**Hand-over after the visit: six-rotor crop-spraying drone**

The customer is a farm machinery dealer. It will sell and rent the drones to growers with fields too wet or too small for a tractor, and repair them in its own workshops with ordinary hand tools. It wants 120 a year.

What they asked for:

- Carries 20 litres of spray, 21 kg of payload.
- 24 kg ready to fly with packs and an empty tank; 45 kg at take-off.
- Runs on two of the packs that the dealer already stocks, in series: 22.2 V, 22 Ah, 90 x 204 x 68 mm plus a handle, 3 kg each. That makes 44.4 V.
- Twelve minutes of work on a charge, during which the tank is emptied evenly.
- No more than about 5.6 kW in hover at 45 kg.
- Thrust of at least 1.5 times the take-off weight at 44.4 V.
- A swath of at least 6 m with the nozzles 1.5 m above the crop, and at least 4.5 litres a minute.
- Ready to fly, it must fit on a 2.65 m wide landing mat, blades included.
- For the road it goes into a pickup: 1.2 m square and 0.75 m high. One person must be able to pack and unpack it without tools.
- Packs are changed and the tank is filled at the field's edge, also without tools.
- The pilot needs a forward view. The drone must hold its line by satellite, keep its height over the crop and notice obstacles ahead.
- It lives in its own spray mist, gets hosed down, and sees fertiliser and pesticide every day.
- The workshop must be able to take off the pump and tank without opening the electronics, and change one motor without disturbing the others.

Materials, processes and suppliers are open.

# The design

## What 45 kg asks of six rotors

At 45 kg each rotor lifts 45 x 9.81 / 6 = 74 N. Ideal hover power is T x √(T / 2ρA). For a 762 mm disc (0.456 m²) in air of 1.2 kg/m³ that is about 603 W. With 65% overall efficiency assumed, six rotors draw 5.6 kW.

| Propeller | Power at 45 kg | Span with 50 mm between tips | Result |
|---|---|---|---|
| 711 mm (28 in) | 6.0 kW | 2.23 m | too much power |
| 762 mm (30 in) | 5.6 kW | 2.39 m | chosen |
| 864 mm (34 in) | 4.9 kW | 2.69 m | too wide |

An 813 mm propeller would also fit, but each arm grows by 48 mm and mass is already tight. The rotors stand 815 mm from the centre, which leaves 53 mm between tips.

I estimate 131 N a rotor at 4,000 rpm on 44.4 V. The voltage of full packs would allow 4,400 rpm: 131 x 1.1² = 159 N. The structure is sized for 159 N.

## Where the arms, packs and nozzles go

| Choice | Alternative | Why it loses |
|---|---|---|
| Arms fold sideways | Up | The outer arm is 519 mm long from the joint, and the joint is 508 mm up: 1.03 m high |
| | Down | The same 519 mm meets the floor |
| Packs in a recess on the tank | Under the canopy | Four canopy screws at every change |
| Nozzles under the rotors | A bar between the skids | At ±305 mm the swath is 5.8 m |

The nozzles hang on the two side arms and the two rear arms, so none stands ahead of the nose camera. Each has two 110° fans, tilted 35° fore and aft, whose edges fall at 28° to the horizontal. Seen from ahead, an edge runs tan 55° / cos 35° = 1.74 m sideways for each metre of fall, or 2.6 m from a height of 1.5 m. With the side arms' nozzles 0.81 m out, the swath is 2 x (0.81 + 2.6) = 6.8 m.

The tank hangs between the legs, close under the hub, with the packs on top of it. A pack is lifted 38 mm and drawn out forward by its handle.

## Carrying 159 N into the hub

The arms are carbon tubes, 35 x 31 mm. At the outer root clamp the moment is 159 N x 669 mm = 106 N m. Through the dowel holes the section modulus is about 1,300 mm³, so the nominal stress is 82 MPa. The holes raise that threefold or more, to some 250 MPa, and the tube's strength isn't given: its maker must state it, fatigue included, or the wall must grow.

Each tube lies in two split clamps between two 2.5 mm plates. Friction alone could let it turn, so 5 mm dowels run through plate, clamp and tube wall, two above and two below. Each takes 159 N x 693 mm / 52.5 mm / 2 = 1.05 kN. The side walls are 0.6 mm lower than the nominal gap, so the bolts squeeze the tubes and not the walls.

## A fold that locks by hand

The joint lies 365 mm out and carries 159 N x 450 mm = 72 N m. A hinge pin stands on one side. On the other, a finger of the inner half lies in a groove of the outer half. The finger's root has a modulus of about 760 mm³: 94 MPa, against a yield of about 500 for 7075-T6. The sharp corner at that root, the sleeve's wedging and fatigue aren't in this sum and must be worked out before release.

A threaded sleeve with a cone wedges the finger. Seven turns of its 2 mm thread free it, and an O-ring is there to keep it from shaking loose, which a vibration run must show. The leads run through the middle of the joint, so nothing is unplugged for folding. A clip on the next arm holds each folded tube.

## Motor and propeller

Direct drive saves a reducer. With 100 rpm/V the motor gives 9.55 / 100 = 0.0955 N m/A, so its 5 N m peak takes 52 A. With a full tank, hover needs about 950 W at the shaft near 3,000 rpm: 3.0 N m. The motor is rated for 2.8, so this misses until the weight comes down.

Two 6001 bearings carry the shaft, and a lip in the base takes the thrust. A 72 g blade with its mass about 165 mm out pulls 2.5 kN at 4,400 rpm. Its 6 mm shoulder screw is therefore held at both ends, in hub and cap.

The speed controller sits in an aluminium case under its motor. A rubber grommet round the phase leads keeps what falls through the open bell out of that case.

## Power, liquid and leads

The packs hold 44.4 x 22 = 977 Wh. Each has one keyed anti-spark plug under the hub's tail, and a copper link between the sockets puts them in series. A power board feeds six controllers at up to 60 A each, and fuses pump and regulator.

Liquid runs from the sump to a diaphragm pump, a flow meter and a manifold, then in 8 mm hoses along four arms. Four nozzles at 1.25 l/min give 5 l/min.

Bought in: stators with their magnet rings, controllers, blades, nozzles, pump, sensors, avionics and the drilled carbon tubes.

## Making 120 a year

That volume does not repay injection moulds, so most pieces come from sheet, bar, tube and powder. The canopy and tank use simple forming tools, and the motor clamps an extrusion die.

| Pieces | Material | Process | What it asks of the shape |
|---|---|---|---|
| Hub plates | 7075-T6 | laser-cut | flat |
| Walls, deck | phenolic laminate | routed | reliefs at the tabs |
| Fold halves | 7075-T6 | milled, turned | open groove, straight bores |
| Root clamps, cases, lids, propeller hubs | 6061-T6 | milled | cutter radii |
| Motor bases, bells | 6061-T6 | turned, milled | both bearings' seat in one cut; the bell's two fits in one chucking |
| Motor shafts, fold pins, dowels | stainless 303 | turned | round |
| Motor clamps | 6063-T6 | extruded, bored, slit | constant section |
| Legs, rails, brace, drop rods | 6061-T6 tube | sawn, drilled | straight |
| Skids | 7075-T6 tube | sawn, drilled | straight |
| Tees, arm clips, liners, plug holder | PA12 | printed from powder | none from a mould |
| Tank | HDPE | rotationally moulded | 3 mm wall, 2° draft |
| Canopy | ASA | vacuum-formed | 3° draft |
| Battery tray, radar bracket | 5052-H32 | laser-cut, bent | 2 mm sheet |
| Camera gasket, hose clips, boots, lead grips | EPDM | laser-cut | flat |

## Putting it together and taking it apart

The hub is closed round the arm stubs first, then come legs, folds, outer arms and motors. The tank follows with its pump, then the flight electronics, canopy, propellers and packs.

In the workshop the packs and the filler cap come off first, since the tank's neck passes close under the manifold. Then four M5 bolts, the hose to the flow meter, the pump's plug and the radar's lead free the tank. The power board stays shut in. A motor comes off with its case lid once its latched phase plug is parted.

## Check against the brief

| Target | Verdict |
|---|---|
| 20 litres, 21 kg | Volume met: estimated 22.7 litres to the tank's ceiling. **Payload missed** within 45 kg: 21 kg makes 47.6 kg |
| 24 kg ready to fly | **Missed**: estimated 26.6 kg, of which 1.4 kg is cables and hoses. Taking 2.6 kg, plus what the new fuses weigh, out of frame and arms, still to be worked out, would cure all three misses: 24 + 21 = 45 kg. Or would 26.6 kg, 17 litres and 11.8 minutes suit the dealer? |
| 45 kg at take-off | **Missed**: 26.6 + 21 = 47.6 kg; filled with 17 litres (17.9 kg) it keeps to 45 kg |
| Two stock packs, 44.4 V | Met: 2 x 22.2 V; side by side they take 180 x 204 mm, between stops 205 mm apart |
| 12 minutes | To be tested: about 4.25 kW on average x 0.2 h = 850 Wh, which leaves 13%. The usual fifth for landing needs the 2.6 kg gone: 4.25 x (34.5 / 37.1)^1.5 = 3.8 kW leaves 22%. With 17 litres instead, 4.25 x (35.5 / 37.1)^1.5 = 3.98 kW keeps that fifth for only 11.8 minutes. At 5 l/min 20 litres last 4 minutes, so emptying evenly means spraying in passes spread over the twelve; the dealer must say whether that suits |
| 5.6 kW at 45 kg | To be tested: 5.6 kW calculated; about 6.1 kW at 47.6 kg |
| Thrust 1.5 times weight | To be tested: 6 x 131 / (47.6 x 9.81) = 1.68 |
| 6 m swath | To be tested in the rotors' wash: 6.8 m by geometry |
| 4.5 l/min | To be tested with the hoses' losses: pump and nozzles are rated for 5 l/min |
| 2.65 m ready to fly | Met: 2.39 m |
| 1.2 m square, 0.75 m high | Met: 1.08 x 1.04 m folded, 0.67 m high |
| Packing without tools | Met; one person's handling to be tested |
| Packs and filling without tools | Met: straps, hand plugs, fluted cap |
| View, position, height, obstacles | Equipment fitted; performance to be tested |
| Mist, washing, chemicals | To be tested |
| Workshop access | Met: four bolts, one hose and two plugs free tank and pump; four lid screws, a cut through the lid's sealant and one plug free a motor |
| Ordinary hand tools | Enough for all that is screwed. Bonded, pressed and soldered pieces need more: would the dealer change those as whole units? |
| 120 a year | Suited to these processes; not costed |

I accept the folding if one person can manage it; the rest stays open until what it names is done:

- **Heat:** with a full tank the motors run about 7% over rated torque until the first 3 litres are sprayed, which the lighter frame or the 17 litres must cure. At 45 kg they need 3.0 x 45 / 47.6 = 2.8 N m, about the rated torque, so their temperature on a hot day is still to be tested.
- **Isolation:** the battery plugs are the only isolator. There is no stop button on the drone, and no fuse on the motor rail. The packs' link needs a main fuse and each controller its own, with ratings to be worked out so that a short in one arm blows only that arm's. A trial short must show that the packs' own protection doesn't cut off all six motors first. A guarded switch on the pilot's remote must stop all six motors, and the flight controller must be set to keep them off, even with packs plugged in, until the switch is put back and the pilot then arms them anew: putting it back must never start them by itself.
- **Folding:** the arms must be folded together, a little at a time, after 42 turns of the sleeves in all.
- **Road:** the clips hold the folded arms against only about 1.6 g, so rough tracks need a strap. One of 25 mm hook-and-loop is to come with each drone: 3.6 m long, to go round all six folded motors, which measure 3.2 m about.
- **Landing:** a hard landing with a full tank is still to be tested. The gear must pass before release; stronger legs would add mass.

## Overweight and unfused

The model that follows doesn't yet have the lighter frame, the fuses, the road strap or the remote's stop switch. The fuses hold up release, as do the open strength checks of tubes and folds and the landing test, and so does the weight unless the dealer takes 17 litres and 11.8 minutes.

design.py (build123d, millimetres) builds the pieces and their assembly, and ends with product, the parts list, where each made piece names the folder of its shop programs. Its other words: bodies: what moves as one, the first standing still; joins: how the copies of a body hold; joints: a tree, each at 0 in the pose drawn; stops: copies that meet at the end of a range; cables: drawn only; order: each copy with the way it comes from, and how far; show: about six seconds of the product at work; bends: pressed aside as the other moves; carries: the load of its use; yearly: how many are made in a year; spec: the ratings, loads, sizes and flows of such a product; drives: what moves each axis; tools: tool points with their payload; balances: it walks, flies, swims or balances. Part 1 of 4:

FILE: design.py
"""Six-rotor crop sprayer: 1,630 mm rotor diagonal, 20 litre tank, folding arms and blades."""
from functools import cache
from math import cos, radians, sin, sqrt, tan

from build123d import *


# ---------------------------------------------------------------- airframe
ARMS = range(6)  # counted from +X, against the clock; the nose points to -Y
ARM_STEP = 60
SPRAY_ARMS = range(4)  # the two nose arms carry no nozzles
ARM_Z = 508  # height of the tubes' axes
ROTOR_R = 815
TUBE_D, TUBE_BORE = 35, 31
STUB_START = 82
LEAD_IN = 0.5
CLEAR = {3: 3.4, 4: 4.5, 5: 5.5, 6: 6.6}  # clearance holes
PITCH = {3: 0.5, 4: 0.7, 5: 0.8, 6: 1, 12: 1.5}
CORE = {3: 2.5, 4: 3.3, 5: 4.2, 6: 5, 12: 10.5}  # tap drills
GLUE_GAP = 0.3  # on the diameter, in printed seats

# Hub: two plates with root clamps, walls and standoffs between them
PLATE_T, HUB_GAP = 2.5, 50
DECK = HUB_GAP / 2 + PLATE_T  # the plates' outer faces
PLATE_REACH = (155, 151, 161, 163)  # to the edge: at an arm, between two arms, at a nose arm, at the nose
CLAMP_XS, CLAMP_T, CLAMP_W, CLAMP_SPLIT, CLAMP_BOLTS = (98, 146), 10, 54, 0.6, 45
CLAMP_EYE_D, CLAMP_EYE_PITCH, CLAMP_EYE_Z = 7, 28, 20  # lightening holes
# A dowel runs through plate, clamp and tube wall; it clocks the arm and takes 1.05 kN of its moment. The inner ones stand 3.2 d from the tube's end: 20 MPa of shear in the laminate
DOWEL_D, DOWEL_L, DOWEL_COLLAR, DOWEL_SINK, PEG_PLAY = 5, 12.5, 6.6, 7.2, 0.1
WALL_R, WALL_L, TAB_W, TAB_PITCH, TAB_PLAY, TAB_RELIEF, LUG_W = 139, 94, 16, 52, 0.3, 4, 14
WALL_H = HUB_GAP - CLAMP_SPLIT  # the walls stand clear of the plates until the clamps are shut, so the bolts squeeze the tubes
LUG_SIDES = (30, 150, 210, 330)
STANDOFF_R, STANDOFF_D, STANDOFF_THREAD = 70, 8, 8.5
WINDOW_R, WINDOW_L, WINDOW_W = 62, 26, 36
OUTER_WINDOW_R, OUTER_WINDOW_W, DRIVER_WAY = 108, 40, 7
HATCH_W, DECK_D = 92, 160
CABLE_WAYS, CABLE_WAY_D, GROMMET_WALL, GROMMET_GRIP = ((44, -48), (-44, -48)), 18, 1.4, 0.4
BOARD_W, BOARD_T, BOARD_HOLES, BOARD_CORNER, SPACER_H, SPACER_D = 84, 2, 72, 6, 10, 6
PAD_R, PAD_PITCH, FEED_PITCH, FEED_Y = 34, 9, 24, 14  # the board's motor and battery pads
AUX_PADS = ((14, -16), (21, -16), (-14, -16), (-21, -16))  # regulator and pump, plus and minus
SENSE_AT = (0, 35)
FEED_SLOT, FEED_SLOT_Y = (FEED_PITCH + CABLE_WAY_D, CABLE_WAY_D), FEED_Y + 3
XT60, XT60_PITCH, XT60_X = (30, 16, 8), 7.2, 65
# The battery sockets hang back to back behind the packs. Their plugs pull out sideways, away from the filler cap, with a finger's room on all four faces
SOCKET_X, SOCKET_Y, PLUG_Z, POLE_PITCH, FEED_D, FEED_BEND = 49, 138, -58, 20, 9.5, 29
PLUG_SECTION, PLUG_KEY, PLUG_SOCKET_L, PLUG_NOSE, PLUG_GRIP, TAIL_D, TAIL_L = (39, 18), 4, 28, 16, 24, 8, 8
WAIST_AT, WAIST_L, WAIST_DEPTH = 4, 4, 1.5  # the groove by which a socket is held
LINK_D, LINK_WALL, LINK_L, LINK_FILL_D, LINK_FILL_IN = 11, 1.4, 2 * SOCKET_X - 2, 2.5, 4
HOLDER_WALL, HOLDER_BACK, POST_W, POST_EDGE, COVER_SCREWS = 2, 10, 30, 6, 66
HOLDER_H, TUNNEL_W = PLUG_SECTION[1] + 2 * HOLDER_WALL, LINK_D + 1 + 2 * HOLDER_WALL
HOLDER_UNDER = PLUG_Z - HOLDER_H / 2
MANIFOLD, MANIFOLD_Y, MANIFOLD_SCREWS, MANIFOLD_THREAD = (30, 44, 20), 130, 18, 7  # the tank's neck passes under it
PORT_PITCH, PORT_DOWN, PORT_OUT = 14, 12, 28
CONTROLLER, PAD_T = (52, 72, 18), 3
RECEIVER, RECEIVER_Y, REGULATOR, REGULATOR_Y = (46, 30, 13), 110, (34, 47, 20), -108

# Canopy: a drafted skirt under three domed terraces and a spine
CANOPY_T, CANOPY_RIM, CANOPY_DRAFT = 2, -26, 3
SHOULDER_Z, SHOULDER_RISE, SHOULDER_LEAN = 34, 3, 40  # the bevel between skirt and dome rises toward the tail
CANOPY_REACH = (163, 159, 169, 171)
DOME_Y, SPINE_R, SPINE_H = 10, 16, 2.5
TERRACES = ((66, 520, None), (77, 420, 104), (86, 350, 62))  # crown, dome's radius, half width
NOTCH_W, NOTCH_TOP, NOTCH_CORNER = 40, 20, 6
BOOT_W, BOOT_T, BOOT_GAP = 50, 3, 0.3
SEAL_T, SEAL_W = 8, 4.9  # squeezed by a third between plate and skirt
CAMERA, CAMERA_SCREWS, CAMERA_LAMPS, CAMERA_WAY = (78, 26, 22), 44, 54, 8
SOFT_T, SOFT_FITTED = 1.5, 1.2  # sealing washers and the camera's gasket, free and squeezed
MAST_X, MAST_D, MAST_FOOT, MAST_TOP, PUCK_D, PUCK_H = 208, 6, 22, 147, 58, 14
WHIP_PITCH, WHIP_Y, WHIP_L, WHIP_FOOT_D, WHIP_KNEE, WHIP_LEAN, WHIP_STUD = 184, 90, 104, 13, 16, 12, 12  # the radio's two aerials, on the second terrace

# Arm fold: sizes along the arm count from the joint's face
FOLD_X, FOLD_ANGLE, FOLD_D = 365, 116, 42
FOLD_BACK, FOLD_BLOCK, FOLD_NOSE, SOCKET_DEPTH, SOCKET_D = 62, 16, 88, 48, 35.2
COLLAR_D, COLLAR_L = 39, 38
PIN_Y, PIN_D, EAR_R, EAR_HEEL, TONGUE_T, TONGUE_BACK = 32, 8, 8, 5, 18, 14
# The inner half's finger lies in a groove of the outer half and carries the 72 N m of full thrust
FINGER_Y, FINGER_L, FINGER_W, FINGER_D, FINGER_TAPER = 10.8, 34, 22, 44, 6
GROOVE_Y, GROOVE_W, GROOVE_L, GROOVE_CORNER = FINGER_Y - 0.3, FINGER_W + 0.08, FINGER_L + 3.5, 3
SLEEVE_X, SLEEVE_D, SLEEVE_L, SLEEVE_PLAIN, SLEEVE_PITCH, SLEEVE_TRAVEL, SLEEVE_FLUTES = 22, 48, 39, 16, 2, 14, 12
SLEEVE_THREAD, SLEEVE_LAND, LAND_D = 31, 34, COLLAR_D + 0.4  # where its thread ends and its land begins
BRAKE_CORD, BRAKE_Z, BRAKE_GROOVE_W, BRAKE_GROOVE_D = 1.5, 36.5, 2, 41.4  # an O-ring, squeezed by a fifth, keeps it from shaking loose
THREAD_X, THREAD_END = SLEEVE_X + SLEEVE_PLAIN - SLEEVE_PITCH, SLEEVE_X + SLEEVE_THREAD
# Each tube is bonded, and clocked by two short bolts whose tips end in its wall, so that the bore stays clear. The outer pair's heads stop the sleeve
TUBE_BOLT_XS = (10 - FOLD_BACK, SLEEVE_X + SLEEVE_L + SLEEVE_TRAVEL + 5.5 / 2)
# The cable way is the tube's bore, flattened behind the groove and lined with nylon
WAY_FLAT, WAY_CORNER, WAY_LS = GROOVE_Y - 1, 8.5, (FOLD_BACK - SOCKET_DEPTH, FOLD_NOSE - SOCKET_DEPTH)
LINER_WALL, LINER_LIP, LINER_FUNNEL, LINER_SHORT = 2, 1.8, 6, 0.3
BUSH_L, BUSH_BORE, BUSH_LIP, CORD_D, CORD_R, CORD_ANGLE = 7, 20, 2, 3, 12.5, 150  # the loom's bushes pass a motor plug
GRIP_T, GRIP_LEADS = 3, ((XT60_PITCH / 2, 0, 5), (-XT60_PITCH / 2, 0, 5), (0, 7, 3.4))  # place and diameter of each lead
CLIP_X, CLIP_SCREWS, CLIP_T, CLIP_WALL, CLIP_FOOT, CLIP_LIP, CLIP_RIB = -7, 24, 10, 1.6, 2.5, 8, 6
JAW_W, LATTICE_PITCH, LATTICE_T = 15, 8, 1.2
SPRING_GRIP = 0.3  # how much closer a sprung ring or jaw is than what it grips
HOSE_CLIP_XS, HOSE_DROP, HOSE_D, HOSE_CLIP_W, HOSE_CLIP_WALL, HOSE_CLIP_GRIP = (270, 600), 29, 8, 5, 3, 1.5

# Motor pod: sizes count from the rotor's axis on the tube's axis
TUBE_END, KEY_X = 22, 12  # a screw through the saddle enters the tube and sets the rotor upright
POD_L, POD_D, SADDLE_W, SADDLE_Z, POD_LUG_W, POD_LUG_Z, POD_SLIT = 98, 40, 36, 21, 18, -30, 1.5
PINCH_XS, PINCH_Z = (-36, -10, 16, 36), -25  # the pinch screws are tightened to 1 N m
TIP_SLIT, SLIT_SAW_D, SLIT_SAW_X, SLIT_SAW_Z = 0.5, 63, 2, -43  # the wide slit runs out at the tube's end; the last screw seats on the narrow one's faces
SLOT_XS, SLOT_L, SLOT_W, SLOT_FLAT_W, SLOT_FLAT_Y = (-27, 14), 18, 5, 12, 19
WIRE_X, WIRE_L, WIRE_W = 35, 18, 20  # the leads' window
CASE_SCREWS = [(x, y) for x in (-40, 18) for y in (-14, 14)]
CASE_X0, CASE_X1, CASE_W, CASE_H, CASE_WALL, CASE_FLOOR, CASE_CORNER = -78, 53, 48, 18, 2, 3, 5.5
LID_SCREWS = [(x, s * (CASE_W / 2 - CASE_CORNER)) for x in (CASE_X0 + CASE_CORNER, CASE_X1 - CASE_CORNER) for s in (-1, 1)]
LID_T, LID_SKIN, LID_HOLE, END_ROOM, END_BOSS = 5, 2, 24, 4.6, 1  # the motor rings on it at about 230 Hz, above the blades' 147
RIB_X0, RIB_X1, RIB_W, RIB_H, RIB_PLAY, LID_PAD = -65, 40, 3, 3, 0.15, 10  # the lid's underside
LID_Z = SADDLE_Z + CASE_H
ESC_X0, ESC_X1, ESC_W, ESC_H = -64, 8, 38, 12
PHASE_PLUG, PHASE_NOSE, PHASE_SOCKET_L, PHASE_PLUG_Z, LATCH_W, LATCH_L, LATCH_BARB = (14, 22, 8), 8, 10, 10, 6, 7, 0.5
LENS_D, LENS_L, LENS_SPIGOT, LAMP_BOARD_D, LAMP_BOARD_T, LAMP_PADS = 40, 20, 4, 29, 1.6, ((-8.5, 4), (-6.5, -1))

# Motor: heights count from the lid's top
MOTOR_Z = LID_Z + LID_T
MOTOR_D, BASE_D, BASE_T, POST_D, POST_H = 89, 80, 5, 38, 28
MOTOR_SCREWS = [(x, y) for x in (-24, 24) for y in (-14, 14)]
BASE_VENT_R, BASE_VENT_W, BASE_VENT_ARC = 31, 12, 70
PHASE_X, PHASE_PITCH, PHASE_W, PHASE_D, PHASE_BEND, PHASE_SEAL_T = 32, 7, 8, 5, 15, 3
PHASE_L = 2 * PHASE_PITCH + PHASE_W
STATOR_D, STATOR_H, STATOR_Z, SLOTS, MAGNETS, AIR_GAP = 81, 20, 8, 36, 42, 0.4
BEARING_BORE, BEARING_D, BEARING_W, BEARING_RING = 12, 28, 8, 17.1  # 6001
BEARING_TOP = 26
RING_BORE, RING_Z, RING_TOP = 86, 6.5, 30.5
BELL_Z, BELL_UNDER, BELL_RIM, BELL_TOP, BELL_FLAT = 28.2, 31.5, 36.5, 38, 40
VENTS, VENT_R, VENT_W, VENT_ARC, RIM_SLOTS = 6, 30, 12, 26, 12
SHAFT_HEAD_D, SHAFT_HEAD_H, SHAFT_SHORT, SHAFT_THREAD, END_WASHER_T = 16, 2, 0.3, 11, 1.2  # the end screw clamps inner rings, spacer, shim and bell

# Propeller, 30 x 10.5 inch
PROP_D, PROP_PCD, BLADE_X, BLADE_ROOT, BLADE_T, BLADE_FOLD = 762, 25, 28, 22, 8, 100
HUB_T, HUB_W, HUB_CORNER, HUB_CAP_T, NYLON_T, WAVE_T, WAVE_GAP = 8, 28, 4, 4, 1.6, 0.5, 0.75
HUB_H = HUB_T + BLADE_T + 2 * (NYLON_T + WAVE_GAP)  # a wave washer on each side of the blade: 0.5 to spare before they go flat
# Each blade pulls 2.5 kN on a shoulder screw that is fitted in hub and cap: 350 MPa in its plain shank
SHOULDER_D, SHOULDER_L, SHOULDER_THREAD, SHOULDER_RECESS = 6, 20, 9.5, 11  # ISO 7379, 6 mm
SHOULDER_SEAT = HUB_H + HUB_CAP_T - SHOULDER_L
BLADE_SECTIONS = (  # radius, chord, thickness, pitch angle
    (48, 19, 7, 2), (66, 29, 7, 12), (92, 50, 6.5, 19), (130, 62, 6, 18), (200, 56, 4.6, 12),
    (280, 44, 3.4, 9), (345, 32, 2.4, 7), (372, 23, 1.8, 6.5), (PROP_D / 2, 12, 1.2, 6.5))
PROP_ANGLES = (113, 126, 33, 106, 128, 31)

# Drop nozzle
DROP_X, ROOT_D, ROOT_FLANGE, ROOT_L, ROOT_SEAT = -6, 19, 4, 46, 14.2
ROOT_SCREWS = [(x, y) for x in (-14, 14) for y in (-5, 5)]
ROOT_SLOT = 1.6  # the holes on one side of the clamp's slit are slots, which follow it until it is shut
ROD_D, ROD_WALL, ROD_TOP, ROD_L = 14, 1.5, -38, 145
ROD_BOLT_ZS, NOZZLE_SOCKET, INLET_Y, INLET_TOP = (-14, 8 - ROD_L), 16, 15.5, 12  # cross bolts clock root, rod and nozzle
VALVE_Z, FORK_Z, FORK_ANGLE, FORK_L = -14, -48, 35, 28
# Every fork lies along the line of flight and every fan across it: a swath of 6.8 m from a height of 1.5 m
NOZZLE_TURNS = [heading - ARM_STEP * k for k, heading in zip(SPRAY_ARMS, (0, 180, 0, 180))]
ROD_INDEX = sorted({turn % 180 for turn in NOZZLE_TURNS})  # a cross hole for each, so that one rod fits every arm
REDUCER_AT, REDUCER_TILT, REDUCER_L = (-78, 0, -45), 22, 34

# Landing gear: sizes along a leg count from the skid's axis
TRACK, SKID_L, FOAM_D, FOAM_L, LEG_D, LEG_WALL, LEG_Y, SPLAY = 610, 430, 32, 130, 18, 1.5, 57, 22.5
SKID_Z = FOAM_D / 2
LEG_TOP = (ARM_Z - DECK - SKID_Z) / cos(radians(SPLAY))
LEG_FOOT, LEG_HEAD, FOOT_BOLT, HEAD_BOLT = 11, 18, 26, 34
SOCKET_W, SOCKET_BOSS, SOCKET_NECK, SOCKET_L, SOCKET_HEEL, LEG_SEAT = 23, 25, 20, 46, 24, 18.15
SOCKET_SCREWS = [(x, y) for x in (-18, 5) for y in (-6.5, 6.5)]
TEE_D, TEE_BORE, RAIL_S, RAIL_END, STALK = 24, 18.4, 315, 11, 28
LUG_T, BRACE_BOSS, SADDLE_UNDER, SADDLE_TOP = 14, 29, 9, 15
EYE_D, EYE_OUT, EYE_BOLT, EYE_LUG, LOOM_Y = 13, 19, 14, 8, -14  # clips for the flow meter and the left loom
PUMP_PLUG_D, PUMP_PLUG_L, PUMP_PLUG_DOWN = 13, 56, 58
BRACE_Z, BRACE_L, BRACE_BOLT, BRACE_LUG = 138, 530, 230, 18
BRACE_S = (BRACE_Z - SKID_Z) / cos(radians(SPLAY))
ALTIMETER_X, ALTIMETER_Y = -185, 44

# Tank: an eight-sided belt with sloping facets below and shoulders above
TANK_WALL, TANK_ROUND, TANK_BOTTOM, TANK_BELT, TANK_TOP, TANK_DRAFT = 3, 11, 152, 243, 372, 2
SEAM_H, SEAM_FLANK = 0.5, 20  # the ridge that the mould's joint leaves round the belt
TANK_FACETS = (  # direction, reach at the belt, slope below, shoulder's height and slope
    (-90, 232, 45, 300, 20), (-30, 186, 37, 320, 25), (0, 172, 46, None, None), (30, 207, 50, 325, 12), (90, 318, 67, None, None))
BAY_W, BAY_Y0, BAY_Y1, BAY_FLOOR = 196, -122, 138, 336
DRAIN_W, DRAIN_Y, DRAIN_DEPTH = 32, -20, 12  # a channel drains the bay through the nose
NECK_Y, NECK_D, NECK_TOP, NECK_HOLE, SUMP_Y, SUMP_D, SUMP_Z, SUMP_HOLE = 238, 100, 416, 84, -50, 52, 130, 34
NECK_STUB, NECK_SEAT, SPIGOT_WALL, SUMP_FLANGE = 106, 392, 2.5, 64  # the threads are on welded rings
CAP_WALL, CAP_L, CAP_PITCH, CAP_FLUTES, GASKET_T, GASKET_GAP, OUTLET_L, OUTLET_FLOOR = 6, 21, 3, 12, 3, 2, 20, 8
MOUTH_BEVEL = 3  # leaves a narrow land, which a hand presses into the sponge gasket
BOSS_D, BOSS_HOLE, BOSS_FLANGE_D, BOSS_FLANGE = 11, 11.2, 19, 2
BATTERY, BATTERY_Y, STRAP_YS, STRAP_W, STRAP_T = (90, 204, 68), 3, (-52, 58), 25, 1.5
HANDLE_OUT, HANDLE_Z, HANDLE_T, HANDLE_BAR = 38, 48, 10, 6
TRAY_W, TRAY_T, TRAY_RISE, TRAY_EAR, STOP_W, STOP_H = 2 * BATTERY[0], 2, 6, 22, 116, 20  # the straps run under the raised tray
TRAY_FLAT = BATTERY[1] + 1 - 2 * TRAY_T  # between the bends of its end stops
TRAY_SCREWS = [(x, BATTERY_Y + y) for x in (-72, 72) for y in (-110, 110)]
TRAY_Z = BAY_FLOOR + TRAY_RISE
PUMP_DOWN, PUMP_AXIS, PUMP_TAIL, PUMP_PORT_Z, PUMP_PORT_X = 115, 24, 16, 98, 38
PUMP_SCREWS = [(x, z) for x in (-31, 31) for z in (26, 72)]
METER_S, METER_Y, METER_L = 270, -76, 48
RADAR, RADAR_SCREWS, RADAR_X, RADAR_LEAN = (54, 54, 16), 30, 60, 20
BRACKET_Y, BRACKET_W, BRACKET_T, BRACKET_FOOT, BRACKET_LEG, BRACKET_BEND, BRACKET_SCREWS, BRACKET_HOLE_Y, RADAR_DOWN = -209, 42, 2, 50, 40, 2, 20, 41, 27

CUT = Mode.SUBTRACT
ALONG_X, ALONG_Y = Plane.YZ, Plane.ZX  # sketches in (y, z) and in (z, x)


# ---------------------------------------------------------------- features
def barrel(d, start, end, spots=((0, 0),), plane=Plane.XY, mode=Mode.ADD):
    """Round bosses from start to end along the plane's normal."""
    with BuildSketch(plane.offset(start)) as sketch:
        with Locations(*spots):
            Circle(d / 2)
    extrude(sketch.sketch, amount=end - start, mode=mode)


def hole(d, start, end, spots=((0, 0),), plane=Plane.XY):
    barrel(d, start, end, spots, plane, CUT)


def tapped(size, mouth, bottom, spots=((0, 0),), plane=Plane.XY):
    """Blind threads; the core hole runs two pitches further."""
    hole(size, mouth, bottom, spots, plane)
    hole(CORE[size], mouth, bottom + (2 if bottom > mouth else -2) * PITCH[size], spots, plane)


def slab(w, h, start, end, spots=((0, 0),), r=0, plane=Plane.XY, mode=Mode.ADD):
    """Rectangular bosses with corners of radius r."""
    with BuildSketch(plane.offset(start)) as sketch:
        with Locations(*spots):
            if 2 * r == min(w, h):
                SlotOverall(max(w, h), min(w, h), rotation=90 * (h > w))
            elif r:
                RectangleRounded(w, h, r)
            else:
                Rectangle(w, h)
    extrude(sketch.sketch, amount=end - start, mode=mode)


def turned(profile, plane=Plane.XY, mode=Mode.ADD):
    """A profile of (diameter, height) points, revolved about the plane's normal."""
    with BuildSketch(Plane(plane.origin, plane.x_dir, -plane.y_dir)) as sketch:
        with BuildLine():
            Polyline(*[(d / 2, z) for d, z in profile], close=True)
        make_face()
    revolve(sketch.sketch, Axis(plane.origin, plane.z_dir), mode=mode)


def polar(r, angle):
    return r * cos(radians(angle)), r * sin(radians(angle))


def pair(pitch, y=0):
    return [(-pitch / 2, y), (pitch / 2, y)]


def square(pitch):
    return pair(pitch, -pitch / 2) + pair(pitch, pitch / 2)


def facet(direction, reach, z, lean):
    """The plane that lies reach out at height z, and leans in toward the top."""
    x, y = polar(1, direction)
    return Plane((reach * x, reach * y, z), (-y, x, 0), (*polar(cos(radians(lean)), direction), sin(radians(lean))))


def near(vertices, *points):
    return [min(vertices, key=lambda v: (Vector(v.X, v.Y) - Vector(p)).length) for p in points]


def make_tube(d, bore, length):
    with BuildPart() as tube:
        barrel(d, 0, length)
        hole(bore, 0, length)
    return tube.part


# ---------------------------------------------------------------- hub
def hub_reaches(reach):
    """Direction and distance of the hub's twelve sides."""
    return [(a, reach[(a % ARM_STEP > 0) + 2 * (240 <= a <= 300)]) for a in range(0, 360, ARM_STEP // 2)]


def hub_outline(reach, corner):
    sides = hub_reaches(reach)
    corners = []
    for (a, p), (b, q) in zip(sides, sides[1:] + sides[:1]):
        along = (q - p * cos(radians(b - a))) / sin(radians(b - a))
        corners.append(Vector(polar(p, a)) + Vector(polar(along, a + 90)))
    with BuildSketch(mode=Mode.PRIVATE) as outline:
        Polygon(*corners, align=None)
        fillet(outline.vertices(), corner)
    return outline.sketch


def spots_of(places):
    return [(p.position.X, p.position.Y) for p in places]


SPOKES = [Rot(0, 0, ARM_STEP * k) for k in ARMS]
SIDES = [spoke * Rot(0, 0, ARM_STEP / 2) for spoke in SPOKES]
CLAMP_SPOTS = spots_of(spoke * Pos(x, s * CLAMP_BOLTS / 2) for spoke in SPOKES for x in CLAMP_XS for s in (-1, 1))
DOWEL_SPOTS = spots_of(spoke * Pos(x, 0) for spoke in SPOKES for x in CLAMP_XS)
STANDOFF_SPOTS = spots_of(side * Pos(STANDOFF_R, 0) for side in SIDES)
LEG_TOP_X = TRACK / 2 - LEG_TOP * sin(radians(SPLAY))
SOCKET_SPOTS = [(sx * (LEG_TOP_X + x), sy * LEG_Y + y) for sx in (1, -1) for sy in (-1, 1) for x, y in SOCKET_SCREWS]
MANIFOLD_SPOTS = pair(MANIFOLD_SCREWS, MANIFOLD_Y)


def hub_plate():
    """What both plates share: outline, tab slots, and the holes of clamps, dowels and standoffs."""
    with BuildSketch() as plate:
        add(hub_outline(PLATE_REACH, 8))
        with Locations(*SIDES), Locations(*[(WALL_R + PLATE_T / 2, y) for y, _ in pair(TAB_PITCH)]):
            SlotCenterToCenter(TAB_W, PLATE_T + TAB_PLAY, rotation=90, mode=CUT)
        with Locations(*CLAMP_SPOTS, *STANDOFF_SPOTS):
            Circle(CLEAR[4] / 2, mode=CUT)
        with Locations(*DOWEL_SPOTS):
            Circle((DOWEL_D + PEG_PLAY) / 2, mode=CUT)
    return plate.sketch


def make_lower_plate():
    with BuildPart() as plate:
        extrude(hub_plate(), amount=PLATE_T)
        hole(CLEAR[4], 0, PLATE_T, SOCKET_SPOTS)
        hole(CLEAR[3], 0, PLATE_T, square(BOARD_HOLES) + MANIFOLD_SPOTS)
        hole(CABLE_WAY_D, 0, PLATE_T, CABLE_WAYS)
        slab(*FEED_SLOT, 0, PLATE_T, [(0, FEED_SLOT_Y)], CABLE_WAY_D / 2, mode=CUT)
    return plate.part


def make_upper_plate():
    """Its opening gives on the power board and its fuses; two holes let a driver at the plug holder's screws."""
    with BuildPart() as plate:
        extrude(hub_plate(), amount=PLATE_T)
        with BuildSketch():
            RectangleRounded(HATCH_W, HATCH_W, 6)
            for k in ARMS[:3]:
                RectangleRounded(2 * WINDOW_R + WINDOW_L, WINDOW_W, 6, rotation=ARM_STEP * k)
            with Locations(*[Rot(0, 0, a) * Pos(OUTER_WINDOW_R, 0) for a in LUG_SIDES]):
                RectangleRounded(OUTER_WINDOW_W, OUTER_WINDOW_W, 8)
        extrude(amount=PLATE_T, mode=CUT)
        hole(DRIVER_WAY, 0, PLATE_T, MANIFOLD_SPOTS)
    return plate.part


def make_avionics_deck():
    """Covers the upper plate's opening and carries the flight controller; six screws take it off."""
    with BuildPart() as deck:
        with BuildSketch():
            Circle(DECK_D / 2)
            with PolarLocations(WINDOW_R, len(ARMS)):
                RectangleRounded(WINDOW_L, WINDOW_W, 6, mode=CUT)
        extrude(amount=PLATE_T)
        hole(CLEAR[4], 0, PLATE_T, STANDOFF_SPOTS)
    return deck.part


def make_grommet(w, l, depth):
    """Lines a hole or slot; its flange lies on z = 0."""
    with BuildPart() as grommet:
        for more, start, end, mode in ((GROMMET_GRIP, -depth, 0, Mode.ADD), (3, 0, 1, Mode.ADD), (-2 * GROMMET_WALL, -depth, 1, CUT)):
            if w == l:
                barrel(w + more, start, end, mode=mode)
            else:
                slab(w + more, l + more, start, end, r=(min(w, l) + more) / 2, mode=mode)
    return grommet.part


def make_motor_plug():
    """A mated pair of keyed XT60 plugs."""
    l, w, h = XT60
    with BuildPart() as plug:
        slab(w, h, -l / 2, l / 2, plane=ALONG_X)
        chamfer(plug.edges().filter_by(Axis.X).group_by(Axis.Y)[0], 2.5)
    return plug.part


def make_hub_wall():
    with BuildPart() as wall:
        slab(WALL_L, WALL_H, 0, PLATE_T)
        slab(TAB_W, 2 * DECK, 0, PLATE_T, pair(TAB_PITCH))
        hole(TAB_RELIEF, 0, PLATE_T, [(x + dx, s * WALL_H / 2) for x, _ in pair(TAB_PITCH) for dx, _ in pair(TAB_W + TAB_RELIEF) for s in (-1, 1)])
        slab(LUG_W + TAB_PLAY, LUG_W + TAB_PLAY, 0, PLATE_T, r=2, mode=CUT)
    return wall.part


def make_root_clamp():
    """Half of a tube clamp; the tube runs along Z."""
    with BuildPart() as clamp:
        slab(CLAMP_W, (HUB_GAP - CLAMP_SPLIT) / 2, -CLAMP_T / 2, CLAMP_T / 2, [(0, (HUB_GAP + CLAMP_SPLIT) / 4)], r=1)
        hole(TUBE_D, -CLAMP_T, CLAMP_T)
        hole(CLEAR[4], 0, HUB_GAP, [(0, x) for x, _ in pair(CLAMP_BOLTS)], ALONG_Y)
        hole(CLAMP_EYE_D, -CLAMP_T, CLAMP_T, pair(CLAMP_EYE_PITCH, CLAMP_EYE_Z))
        hole(DOWEL_D, 0, HUB_GAP, plane=ALONG_Y)
        turned([(0, 0), (DOWEL_SINK, 0), (0, -DOWEL_SINK / 2)], ALONG_Y.offset(HUB_GAP / 2), CUT)
    return clamp.part


DOWEL_SHANK, DOWEL_NECK = DOWEL_D - 0.04, PLATE_T + 0.2
DOWEL_PROFILE = [(DOWEL_SHANK - 0.6, 0), (DOWEL_SHANK, 0.3), (DOWEL_SHANK, PLATE_T), (DOWEL_COLLAR, PLATE_T), (DOWEL_COLLAR, DOWEL_NECK),
                 (DOWEL_SHANK, DOWEL_NECK + (DOWEL_COLLAR - DOWEL_SHANK) / 2), (DOWEL_SHANK, DOWEL_L - LEAD_IN), (DOWEL_SHANK - 2 * LEAD_IN, DOWEL_L)]


def make_root_dowel():
    """Its collar is shut in between the plate and the clamp's countersink, so that it can neither drop out nor creep in."""
    with BuildPart() as dowel:
        turned([(0, 0), *DOWEL_PROFILE, (0, DOWEL_L)])
    return dowel.part


def make_standoff():
    with BuildPart() as post:
        barrel(STANDOFF_D, 0, HUB_GAP)
        tapped(4, 0, STANDOFF_THREAD)
        tapped(4, HUB_GAP, HUB_GAP - STANDOFF_THREAD)
    return post.part


def make_board_spacer():
    return make_tube(SPACER_D, 3, SPACER_H)


def make_power_board():
    with BuildPart() as board:
        slab(BOARD_W, BOARD_W, 0, BOARD_T, r=BOARD_CORNER)
        hole(3.2, 0, BOARD_T, square(BOARD_HOLES))
    return board.part


SOCKETS = [Rot(0, 0, turn) * Pos(0, SOCKET_X) for turn in (-90, 90)]  # right and left


def holder_half(keep):
    """A cup for each socket, with a rib in its groove, and between them the link's tunnel. The origin is the middle between the sockets."""
    w, h = (size + GLUE_GAP for size in PLUG_SECTION)
    mouth, rib = PLUG_SOCKET_L - 1, (WAIST_AT + GLUE_GAP / 2, WAIST_AT + WAIST_L - GLUE_GAP / 2)
    cups = [Plane(socket * ALONG_Y.location) for socket in SOCKETS]
    with BuildPart(mode=Mode.PRIVATE) as half:
        slab(TUNNEL_W, HOLDER_H, -SOCKET_X, SOCKET_X, [(POLE_PITCH / 2, 0)], plane=ALONG_X)
        slab(14, 9, -HOLDER_H / 2, HOLDER_H / 2, pair(COVER_SCREWS + 5), r=3)
        for cup in cups:
            slab(HOLDER_H, PLUG_SECTION[0] + 2 * HOLDER_WALL, -HOLDER_BACK, mouth, r=3, plane=cup)
            slab(h, w, HOLDER_WALL - HOLDER_BACK, rib[0], plane=cup, mode=CUT)
            slab(h - 2 * WAIST_DEPTH, w - 2 * WAIST_DEPTH, *rib, plane=cup, mode=CUT)
            slab(h, w, rib[1], mouth, plane=cup, mode=CUT)
            hole(FEED_D + 1, -HOLDER_BACK, 0, [(0, x) for x, _ in pair(POLE_PITCH)], cup)
        hole(TUNNEL_W - 2 * HOLDER_WALL, -SOCKET_X, SOCKET_X, [(POLE_PITCH / 2, 0)], ALONG_X)
        split(bisect_by=Plane.XY, keep=keep)
    return half.part


def make_plug_holder():
    """Hangs under the lower plate by its post, and is open below: sockets, link and leads are soldered aside, and laid in when they are cold."""
    top, front = -DECK - PLUG_Z, MANIFOLD_Y - SOCKET_Y - POST_EDGE
    tunnel = (POLE_PITCH - TUNNEL_W) / 2
    with BuildPart() as holder:
        add(holder_half(Keep.TOP))
        for bottom, back in ((HOLDER_H / 2, POLE_PITCH / 2 + 2), (-HOLDER_H / 2, tunnel - GLUE_GAP)):  # the post stands on the tunnel, and runs down in front of it to the manifold
            slab(POST_W, back - front, bottom, top, [(0, (front + back) / 2)], r=3)
        hole(CLEAR[3], -HOLDER_H / 2, top, pair(MANIFOLD_SCREWS, MANIFOLD_Y - SOCKET_Y))
        hole(4, 0, 7, pair(COVER_SCREWS))
    return holder.part


def make_holder_cover():
    with BuildPart() as cover:
        add(holder_half(Keep.BOTTOM))
        hole(CLEAR[3], -HOLDER_H / 2, 0, pair(COVER_SCREWS))
    return cover.part


def plug_key(less, start, end, mode):
    """The nose of a battery plug: bevelled at its minus side, so that it goes in one way only."""
    w, h = (size / 2 - less for size in PLUG_SECTION)
    with BuildSketch(ALONG_Y.offset(start)) as key:
        Polygon((-h, w), (-h, PLUG_KEY - w), (PLUG_KEY - h, -w), (h - PLUG_KEY, -w), (h, PLUG_KEY - w), (h, w), align=None)
    extrude(key.sketch, amount=end - start, dir=(0, 1, 0), mode=mode)


def make_battery_socket():
    """The airframe's half of a keyed two-pole plug, with two solder tails and a groove round its waist."""
    w, h = PLUG_SECTION
    with BuildPart() as socket:
        slab(h, w, 0, WAIST_AT, r=1, plane=ALONG_Y)
        slab(h - 2 * WAIST_DEPTH, w - 2 * WAIST_DEPTH, WAIST_AT, WAIST_AT + WAIST_L, r=1, plane=ALONG_Y)
        slab(h, w, WAIST_AT + WAIST_L, PLUG_SOCKET_L, r=1, plane=ALONG_Y)
        barrel(TAIL_D, -TAIL_L, 0, [(0, x) for x, _ in pair(POLE_PITCH)], ALONG_Y)
        plug_key(1.5, PLUG_SOCKET_L - PLUG_NOSE, PLUG_SOCKET_L, CUT)
    return socket.part


def make_battery_plug():
    """The half on a pack's leads."""
    with BuildPart() as plug:
        slab(*PLUG_SECTION[::-1], 0, PLUG_GRIP, r=3, plane=ALONG_Y)
        plug_key(1.5, -PLUG_NOSE, 0, Mode.ADD)
    return plug.part


def make_series_link():
    """Joins the right socket's minus to the left socket's plus: 42 mm2 of copper. Solder is fed through a hole over each tail until it shows at the end."""
    with BuildPart() as link:
        barrel(LINK_D, -LINK_L / 2, LINK_L / 2, plane=ALONG_X)
        hole(LINK_D - 2 * LINK_WALL, -LINK_L / 2, LINK_L / 2, plane=ALONG_X)
        hole(LINK_FILL_D, 0, LINK_D, pair(LINK_L - 2 * LINK_FILL_IN))
    return link.part


def make_module(size):
    """A cased electronic unit with a ribbed lid."""
    w, l, h = size
    with BuildPart() as case:
        slab(w, l, 0, h, r=4)
        chamfer(case.edges().group_by(Axis.Z)[-1], 1)
        slab(2, l - 12, h - 1, h, [(x, 0) for x in (-12, -6, 0, 6, 12)], mode=CUT)
    return case.part


def make_damping_pad():
    with BuildPart() as pad:
        slab(CONTROLLER[0] - 4, CONTROLLER[1] - 4, 0, PAD_T, r=3)
    return pad.part


def make_manifold():
    """Push-fit distributor: two outlets to each side, and the inlet between those on the right."""
    w, l, h = MANIFOLD
    outlets, inlet = pair(2 * PORT_PITCH, -PORT_DOWN), [(0, -PORT_DOWN)]
    with BuildPart() as block:
        slab(w, l, -h, 0, r=3)
        barrel(13, -PORT_OUT, PORT_OUT, outlets, ALONG_X)
        barrel(13, 0, PORT_OUT, inlet, ALONG_X)
        hole(6, -PORT_OUT, PORT_OUT, outlets, ALONG_X)
        hole(6, 0, PORT_OUT, inlet, ALONG_X)
        slab(8, 2 * PORT_PITCH + 8, -PORT_DOWN - 4, 4 - PORT_DOWN, mode=CUT)
        hole(3, 0, -MANIFOLD_THREAD, pair(MANIFOLD_SCREWS))
    return block.part


# ---------------------------------------------------------------- canopy
def skirt(direction, inset=0):
    return facet(direction, dict(hub_reaches(CANOPY_REACH))[direction], CANOPY_RIM, CANOPY_DRAFT).offset(-inset)


def skirt_spot(direction, inset=0):
    """The middle of a side of the skirt, at the arms' height."""
    return skirt(direction, inset).location * Pos(0, -CANOPY_RIM, 0)


def terrace_spot(x, y):
    """A place on the second terrace; its Y runs up the slope."""
    crown, radius, _ = TERRACES[1]
    normal = Vector(x, y - DOME_Y, sqrt(radius**2 - x**2 - (y - DOME_Y) ** 2))
    return Plane(Vector(0, DOME_Y, crown - radius) + normal, Vector(0, 0, 1).cross(normal), normal).location


WHIP_SEATS = [terrace_spot(x, y) for x, y in pair(WHIP_PITCH, WHIP_Y)]


@cache
def canopy_form(inset, rim):
    """The canopy as a solid, inset from its outer face."""
    with BuildPart() as form:
        for crown, radius, half in TERRACES:
            middle = Pos(0, DOME_Y, crown - radius)
            with BuildPart():
                with Locations(middle * Rot(90, 0, 0) * Rot(0, 0, -90)):
                    Sphere(radius - inset)
                if half:  # its flanks fall at 45 degrees
                    base = half + sqrt(radius**2 - half**2) - sqrt(2) * inset
                    turned([(0, -base), (2 * base, 0), (0, base)], Plane(middle * Rot(0, 90, 0)), Mode.INTERSECT)
                split(bisect_by=Plane.XY.offset(rim))
        with BuildPart():
            with Locations(middle * Rot(0, 90, 0)):
                Torus(radius + SPINE_H - SPINE_R, SPINE_R - inset)
            split(bisect_by=Plane.XY.offset(rim))
        for direction, reach in hub_reaches(CANOPY_REACH):
            z = SHOULDER_Z + SHOULDER_RISE * sin(radians(direction))
            shoulder = facet(direction, reach - (z - CANOPY_RIM) * tan(radians(CANOPY_DRAFT)), z, SHOULDER_LEAN)
            split(bisect_by=skirt(direction, inset), keep=Keep.BOTTOM)
            split(bisect_by=shoulder.offset(-inset), keep=Keep.BOTTOM)
    return form.part


def make_canopy():
    with BuildPart() as canopy:
        add(canopy_form(0, CANOPY_RIM))
        add(canopy_form(CANOPY_T, CANOPY_RIM - 5), mode=CUT)
        for spoke in SPOKES:
            slab(NOTCH_W, 2 * NOTCH_W, PLATE_REACH[0] - 10, 2 * PLATE_REACH[0], [(0, NOTCH_TOP - NOTCH_W)], NOTCH_CORNER, Plane(spoke * ALONG_X.location), CUT)
        for direction in LUG_SIDES:
            hole(CLEAR[4], -5, 1, plane=Plane(skirt_spot(direction)))
        hole(CLEAR[3], -5, 1, pair(CAMERA_SCREWS), Plane(skirt_spot(270)))
        hole(CAMERA_WAY, -5, 1, plane=Plane(skirt_spot(270)))
        for seat in WHIP_SEATS:
            hole(CLEAR[6], -5, 1, plane=Plane(seat))
    return canopy.part


def make_canopy_lug():
    """Stands through a hub wall and takes a canopy screw."""
    with BuildPart() as lug:
        slab(LUG_W + 10, LUG_W + 10, WALL_R - 3, WALL_R, r=3, plane=ALONG_X)
        slab(LUG_W, LUG_W, WALL_R, CANOPY_REACH[1], r=2, plane=ALONG_X)
        seat = Plane(Rot(0, 0, -LUG_SIDES[0]) * skirt_spot(LUG_SIDES[0], CANOPY_T))
        split(bisect_by=seat, keep=Keep.BOTTOM)
        hole(5, 0, -10, plane=seat)
    return lug.part


def make_canopy_seal():
    """A foam band round the upper plate's edge, which the skirt presses."""
    with BuildPart() as seal:
        extrude(hub_outline([r + SEAL_W for r in PLATE_REACH], 8), amount=SEAL_T)
        extrude(hub_outline(PLATE_REACH, 8), amount=SEAL_T, mode=CUT)
    return seal.part


def make_root_boot():
    """A rubber shield on the stub covers the canopy's notch."""
    with BuildPart() as boot:
        slab(BOOT_W, BOOT_W, 0, BOOT_T, r=NOTCH_CORNER)
        hole(TUBE_D - HOSE_CLIP_GRIP, 0, BOOT_T)
    return boot.part


def make_camera():
    w, h, depth = CAMERA
    with BuildPart() as camera:
        slab(w, h, 0, depth, r=h / 2)
        chamfer(camera.edges().group_by(Axis.Z)[-1], 2)
        with BuildSketch():  # the hump over its sensor
            with Locations((0, h / 2)):
                Trapezoid(w - h, 12, 55)
        extrude(amount=depth - 4)
        hole(16, depth - 3, depth, pair(CAMERA_LAMPS))
        turned([(10, depth), (14, depth), (13, depth + 2), (10, depth + 2)])
        hole(3, 0, 8, pair(CAMERA_SCREWS))
    return camera.part


def make_camera_gasket():
    with BuildPart() as gasket:
        slab(CAMERA[0] - 2, CAMERA[1] - 2, 0, SOFT_T, r=CAMERA[1] / 2 - 1)
        hole(CLEAR[3], 0, SOFT_T, pair(CAMERA_SCREWS))
        hole(CAMERA_WAY, 0, SOFT_T)
    return gasket.part


def make_sealing_washer():
    return make_tube(9, 4.2, SOFT_T)


def make_camera_lamp():
    with BuildPart() as lens:
        turned([(0, 0), (16, 0), (16, 3), (11, 4.5), (0, 5)])
    return lens.part


def make_mast_foot():
    with BuildPart() as foot:
        barrel(TUBE_D + 6, -8, 8, plane=ALONG_X)
        slab(LUG_T, 14, -8, 8, [(0, -24)], r=2, plane=ALONG_X)
        turned([(0, 18), (16, 18), (16, 28), (13, 40), (0, 40)])
        hole(TUBE_D, -10, 10, plane=ALONG_X)
        slab(1.5, 20, -8, 8, [(0, -24)], plane=ALONG_X, mode=CUT)
        hole(CLEAR[3], -8, 8, [(-26, 0)], ALONG_Y)
        hole(MAST_D + GLUE_GAP, MAST_FOOT, 40)
    return foot.part


def make_mast():
    with BuildPart() as mast:
        barrel(MAST_D, 0, MAST_TOP - MAST_FOOT)
    return mast.part


def make_antenna():
    with BuildPart() as puck:
        barrel(PUCK_D, 2, 2 + PUCK_H)
        fillet(puck.edges().sort_by(Axis.Z)[-1], 9)
        fillet(puck.edges().sort_by(Axis.Z)[0], 3)
        turned([(0, 2), (26, 2), (11, -3), (10, -10), (0, -10)])
        hole(MAST_D + 0.1, -10, 0)
        turned([(PUCK_D - 22, PUCK_H + 1.4), (PUCK_D - 20, PUCK_H + 1.4), (PUCK_D - 20, PUCK_H + 2), (PUCK_D - 22, PUCK_H + 2)], mode=CUT)  # the seam of its lid
    return puck.part


def make_whip():
    """A hinged aerial on a stud, through which its coaxial lead leaves."""
    rod = Plane(Pos(0, 0, WHIP_KNEE) * Rot(-WHIP_LEAN, 0, 0))
    tip = WHIP_L - WHIP_KNEE
    with BuildPart() as whip:
        turned([(0, -WHIP_STUD), (6, -WHIP_STUD), (6, 0), (WHIP_FOOT_D, 0), (WHIP_FOOT_D, 3), (9, 5), (9, WHIP_KNEE - 2), (0, WHIP_KNEE - 2)])
        barrel(10, -5, 5, [(0, WHIP_KNEE)], ALONG_X)
        turned([(0, 0), (8, 0), (8, 24), (7.2, 25), (6, tip - 1.5), (4, tip), (0, tip)], rod)
    return whip.part


def make_whip_washer():
    return make_tube(WHIP_FOOT_D, 6.2, SOFT_T)


# ---------------------------------------------------------------- arm fold
STUB_L = FOLD_X - FOLD_BACK + SOCKET_DEPTH - STUB_START
ARM_START = FOLD_X + FOLD_NOSE - SOCKET_DEPTH
ARM_L = ROTOR_R + TUBE_END - ARM_START


def carbon_tube(length, pegs):
    """Its maker cuts it to length and drills it in one jig; pegs are (diameter, place, through both walls)."""
    with BuildPart() as tube:
        barrel(TUBE_D, 0, length, plane=ALONG_X)
        hole(TUBE_BORE, 0, length, plane=ALONG_X)
        for d, x, both in pegs:
            hole(d + PEG_PLAY, -TUBE_D * both, TUBE_D, [(x, 0)])
    return tube.part


def make_stub_tube():
    return carbon_tube(STUB_L, [*[(DOWEL_D, x - STUB_START, True) for x in CLAMP_XS], (3, FOLD_X + TUBE_BOLT_XS[0] - STUB_START, True)])


def make_arm_tube():
    return carbon_tube(ARM_L, [(3, FOLD_X + TUBE_BOLT_XS[1] - ARM_START, True), (4, ROTOR_R + KEY_X - ARM_START, False)])


def tube_socket(mouth, way, core=0):
    """The bonded seat of a tube with its lead-in, and its floor as far in as the diameter core."""
    return [(SOCKET_D + 2 * LEAD_IN, mouth), (SOCKET_D, mouth + way * LEAD_IN), (SOCKET_D, mouth + way * SOCKET_DEPTH), (core, mouth + way * SOCKET_DEPTH)]


def way_section(less=0):
    """The cable way through a fold; its flat lies toward -X."""
    with BuildSketch(mode=Mode.PRIVATE) as section:
        Circle(TUBE_BORE / 2 - less)
        split(bisect_by=Plane.YZ.offset(less - WAY_FLAT))
        fillet(section.vertices().group_by(Axis.X)[0], WAY_CORNER - less)
    return section.sketch


def knuckle(back, way, height):
    """An ear round the pin: its root runs back behind the joint's face, its heel stands over that face."""
    tip, heel = PIN_Y + EAR_R, PIN_Y - EAR_R
    with BuildSketch(Plane.XY.offset(-height / 2)) as plan:
        Polygon((0, 0), (0, heel), (way * EAR_R, heel), (way * EAR_R, tip), (-way * back, tip), (-way * back, 0), align=None)
        fillet(near(plan.vertices(), (way * EAR_R, tip), *[(-back, tip)] * (way > 0)), EAR_R)
        fillet(near(plan.vertices(), (way * EAR_R, heel)), EAR_HEEL)
    extrude(plan.sketch, amount=height, dir=(0, 0, 1))


INNER_BARREL = [(COLLAR_D - 1, -FOLD_BACK), (COLLAR_D, LEAD_IN - FOLD_BACK), (COLLAR_D, COLLAR_L - FOLD_BACK), (FOLD_D, COLLAR_L - FOLD_BACK), (FOLD_D, -FOLD_BLOCK)]
OUTER_BARREL = [(COLLAR_D - 1, FOLD_NOSE), (COLLAR_D, FOLD_NOSE - 1.5), (COLLAR_D, THREAD_END + 1.5), (FOLD_D, THREAD_END)]


def make_fold_inner():
    with BuildPart() as half:
        turned([(0, -FOLD_BACK), *INNER_BARREL, (0, -FOLD_BLOCK)], ALONG_X)
        slab(FINGER_D, FOLD_D, -FOLD_BLOCK, 0, r=6, plane=ALONG_X)
        knuckle(FOLD_BLOCK, 1, FOLD_D)
        slab(60, 40, -TONGUE_T / 2, TONGUE_T / 2, [(0, FOLD_D / 2 + 20)], mode=CUT)
        with BuildSketch(ALONG_X):  # the finger; the sleeve wedges on its tapered tip
            Circle(FINGER_D / 2)
            with Locations((-FINGER_Y - 10, 0)):
                RectangleRounded(20, FINGER_W, 1, mode=Mode.INTERSECT)
        extrude(amount=FINGER_L)
        turned([(FINGER_D, FINGER_L - FINGER_TAPER), (FOLD_D, FINGER_L), (FINGER_D, FINGER_L)], ALONG_X, CUT)
        turned([(0, -FOLD_BACK), *tube_socket(-FOLD_BACK, 1)], ALONG_X, CUT)
        extrude(ALONG_X * way_section(), amount=WAY_LS[0], dir=(-1, 0, 0), mode=CUT)
        hole(PIN_D, -FOLD_D, FOLD_D, [(0, PIN_Y)])
        hole(3, -FOLD_D, FOLD_D, [(TUBE_BOLT_XS[0], 0)])
        tapped(3, -FINGER_D / 2, 7 - FINGER_D / 2, [(z, CLIP_X) for z, _ in pair(CLIP_SCREWS)], ALONG_Y)
    return half.part


TONGUE_BEVEL = [(2 * PIN_Y, TONGUE_BACK), (2 * PIN_Y + 24, TONGUE_BACK - 12)]

def make_fold_outer():
    with BuildPart() as half:
        turned([(0, FOLD_NOSE), *OUTER_BARREL, (FOLD_D, 0), (0, 0)], ALONG_X)
        knuckle(TONGUE_BACK, -1, TONGUE_T - 0.2)
        with BuildSketch(ALONG_X) as root:
            Circle(FOLD_D / 2)
            with Locations((13, 0)):
                Rectangle(26, TONGUE_T - 0.2)
            fillet(near(root.vertices(), (19, 9), (19, -9)), 4)
        extrude(amount=TONGUE_BACK)
        turned([*TONGUE_BEVEL, (TONGUE_BEVEL[1][0], TONGUE_BACK)], ALONG_X, CUT)
        slab(GROOVE_W, 2 * GROOVE_L, -GROOVE_Y, -FOLD_D, r=GROOVE_CORNER, plane=ALONG_Y, mode=CUT)
        turned([(0, FOLD_NOSE), *tube_socket(FOLD_NOSE, -1)], ALONG_X, CUT)
        extrude(ALONG_X * way_section(), amount=WAY_LS[1], dir=(1, 0, 0), mode=CUT)
        hole(PIN_D, -FOLD_D, FOLD_D, [(0, PIN_Y)])
        hole(3, -FOLD_D, FOLD_D, [(TUBE_BOLT_XS[1], 0)])
    return half.part


def make_way_liner(way_length):
    """Covers every edge that the loom could meet in a fold half: a funnel lies on the socket's floor, a round lip just inside the joint's face."""
    outside, inside = GLUE_GAP / 2, GLUE_GAP / 2 + LINER_WALL
    with BuildPart() as liner:
        extrude(way_section(outside), amount=way_length - LINER_SHORT, dir=(0, 0, 1))
        turned([(0, 0), (TUBE_BORE - GLUE_GAP, 0), (TUBE_BORE - GLUE_GAP, LEAD_IN - LINER_FUNNEL), (TUBE_BORE - GLUE_GAP - 2 * LEAD_IN, -LINER_FUNNEL), (0, -LINER_FUNNEL)])
        extrude(way_section(inside), amount=way_length, both=True, mode=CUT)
        fillet(liner.faces().sort_by(Axis.Z)[-1].inner_wires()[0].edges(), LINER_LIP)
        turned([(0, 0), (2 * (WAY_FLAT - inside) - 0.2, 0), (TUBE_BORE - 3, -LINER_FUNNEL), (0, -LINER_FUNNEL)], mode=CUT)
    return liner.part


def make_loom_bush():
    """Bonded in a tube's end; it keeps the leads off the cut edge, and a cord from the loom's sleeve is knotted in its eye."""
    with BuildPart() as bush:
        barrel(TUBE_BORE - GLUE_GAP, 0, BUSH_L)
        chamfer(bush.edges().filter_by(GeomType.CIRCLE), LEAD_IN)
        hole(BUSH_BORE, 0, BUSH_L)
        fillet(bush.edges().filter_by(GeomType.CIRCLE).sort_by(SortBy.RADIUS)[:2], BUSH_LIP)
        hole(CORD_D + 0.2, 0, BUSH_L, [polar(CORD_R, CORD_ANGLE)])
    return bush.part


PIN_GRIP, PIN_SHANK, PIN_HEAD_D, PIN_HEAD_H, PIN_THREAD = FOLD_D + 0.1, PIN_D - 0.04, 14, 6, 11
PIN_PROFILE = [(4.6, -PIN_GRIP - PIN_THREAD), (6, 0.7 - PIN_GRIP - PIN_THREAD), (6, -PIN_GRIP), (PIN_SHANK - 0.6, -PIN_GRIP), (PIN_SHANK, 0.3 - PIN_GRIP),
               (PIN_SHANK, 0), (PIN_HEAD_D, 0), (PIN_HEAD_D, PIN_HEAD_H - 1), (PIN_HEAD_D - 2, PIN_HEAD_H)]
PIN_FLATS = 11


def make_fold_pin():
    with BuildPart() as pin:
        turned([(0, PIN_PROFILE[0][1]), *PIN_PROFILE, (0, PIN_HEAD_H)])
        slab(10, 20, 2, PIN_HEAD_H, pair(PIN_FLATS + 10), mode=CUT)
    return pin.part


def on_taper(d):
    """Where the sleeve's cone has a diameter, when it lies on the finger."""
    return d, FINGER_L - SLEEVE_X - (d - 0.04 - FOLD_D) * FINGER_TAPER / (FINGER_D - FOLD_D)


SLEEVE_OUTSIDE = [(SLEEVE_D - 1, 0), (SLEEVE_D, LEAD_IN), (SLEEVE_D, SLEEVE_L - 2), (SLEEVE_D - 3, SLEEVE_L)]
SLEEVE_INSIDE = [(FINGER_D + 1, 0), (FINGER_D + 0.4, 0.3), on_taper(FINGER_D + 0.4), on_taper(FOLD_D + 0.2), (FOLD_D + 0.2, SLEEVE_PLAIN), (FOLD_D, SLEEVE_PLAIN),
                 (FOLD_D, SLEEVE_LAND), (LAND_D, SLEEVE_LAND), (LAND_D, SLEEVE_L)]
FLUTE_D, FLUTE_DEPTH, FLUTE_L = 10, 0.9, 30


def make_lock_sleeve():
    """M42 x 2; its cone draws the finger in, which presses the joint's faces together."""
    with BuildPart() as sleeve:
        turned(SLEEVE_OUTSIDE + SLEEVE_INSIDE[::-1])
        hole(BRAKE_GROOVE_D, BRAKE_Z - BRAKE_GROOVE_W / 2, BRAKE_Z + BRAKE_GROOVE_W / 2)
        hole(FLUTE_D, SLEEVE_L - FLUTE_L, SLEEVE_L, [polar((SLEEVE_D + FLUTE_D) / 2 - FLUTE_DEPTH, 360 * k / SLEEVE_FLUTES) for k in range(SLEEVE_FLUTES)])
    return sleeve.part


def make_sleeve_ring():
    with BuildPart() as ring:
        Torus((COLLAR_D + BRAKE_CORD) / 2 - 0.15, BRAKE_CORD / 2)
    return ring.part


def make_lead_grip():
    """Grips the leads in the stub's inner end, and pulls out into the hub; it is slit with a knife to lay them in."""
    with BuildPart() as grip:
        barrel(TUBE_BORE + 0.6, 0, GRIP_T)
        for y, z, d in GRIP_LEADS:
            hole(d - 0.4, 0, GRIP_T, [(y, z)])
    return grip.part


def folded(place):
    """Where a place on an outer arm lies when that arm is folded."""
    return Pos(FOLD_X, PIN_Y) * Rot(0, 0, FOLD_ANGLE) * Pos(-FOLD_X, -PIN_Y) * place


def make_arm_clip():
    """A ribbed fork on the fold's flank; it holds the folded tube of the arm before it against about 28 N at the pod, or 1.6 g."""
    tube = Plane(Pos(-FOLD_X - CLIP_X, FINGER_D / 2) * Rot(0, 0, -ARM_STEP) * folded(Pos(FOLD_X, 0)))
    reach = tube.origin.dot(-tube.y_dir)
    r, side = TUBE_D / 2, Plane((0, 0, 0), -tube.y_dir, -tube.x_dir)
    stalk = [(-10, -7), (reach - 35, -7), (reach - 10, 2 - r), (reach - 10, r - 2), (reach - 35, 7), (-10, 7)]
    lip = sqrt((r - SPRING_GRIP / 2) ** 2 - CLIP_LIP**2)
    mouth = [(reach + CLIP_LIP, lip), (reach + CLIP_LIP + 5, r + 1), (reach + 30, r + 1)]
    with BuildPart() as clip:
        with BuildSketch(side):
            Polygon(*stalk, align=None)
            offset(amount=-1.3, kind=Kind.INTERSECTION, mode=CUT)
            with Locations((reach / 2, 0)):
                Rectangle(reach, LATTICE_T)
            with Locations(*[(x, 0) for x in range(LATTICE_PITCH, int(reach - r), LATTICE_PITCH)]):
                Rectangle(LATTICE_T, TUBE_D)
            Polygon(*stalk, align=None, mode=Mode.INTERSECT)
        extrude(amount=CLIP_T / 2, both=True)
        barrel(2 * (r + CLIP_WALL), -JAW_W / 2, JAW_W / 2, [(reach, 0)], side)
        with BuildSketch(side):  # the web
            Polygon(*stalk, align=None)
            with Locations((reach - CLIP_RIB / 2, 0)):
                Circle(r + CLIP_RIB)
        extrude(amount=CLIP_WALL / 2, both=True)
        with BuildSketch(side):
            with Locations((reach, 0)):
                Circle(r - SPRING_GRIP / 2)
            Polygon((reach, 0), *[(x, -z) for x, z in mouth], *mouth[::-1], align=None)
        extrude(amount=CLIP_T, both=True, mode=CUT)
        split(bisect_by=ALONG_Y, keep=Keep.BOTTOM)
        slab(CLIP_SCREWS + 7, 14, -CLIP_FOOT, 0, [(0, -1)], r=2, plane=ALONG_Y)
        hole(CLEAR[3], -CLIP_FOOT, 0, pair(CLIP_SCREWS), ALONG_Y)
        hole(6.5, -CLIP_FOOT, -30, pair(CLIP_SCREWS), ALONG_Y)
    return clip.part


def make_hose_clip():
    """A rubber band with an eye for the hose; stretched over the tube, it holds about 10 N along it. The hose hangs toward -Y."""
    with BuildPart() as clip:
        with BuildSketch():
            Circle((TUBE_D - HOSE_CLIP_GRIP) / 2 + HOSE_CLIP_WALL)
            with Locations((0, -HOSE_DROP)):
                Circle(HOSE_D / 2 + HOSE_CLIP_WALL)
            with Locations((0, -(TUBE_D / 2 + HOSE_CLIP_WALL))):
                Rectangle(2 * HOSE_CLIP_WALL, 2 * HOSE_CLIP_WALL)
        extrude(amount=HOSE_CLIP_W)
        hole(TUBE_D - HOSE_CLIP_GRIP, 0, HOSE_CLIP_W)
        hole(HOSE_D, 0, HOSE_CLIP_W, [(0, -HOSE_DROP)])
    return clip.part


# ---------------------------------------------------------------- motor pod
def motor_clamp_section(bore=TUBE_D):
    with BuildSketch(ALONG_X) as section:
        Circle(POD_D / 2)
        Rectangle(SADDLE_W, SADDLE_Z, align=(Align.CENTER, Align.MIN))
        Rectangle(POD_LUG_W, -POD_LUG_Z, align=(Align.CENTER, Align.MAX))
        fillet(section.vertices(), 1)
        Circle(bore / 2, mode=CUT)
    return section.sketch
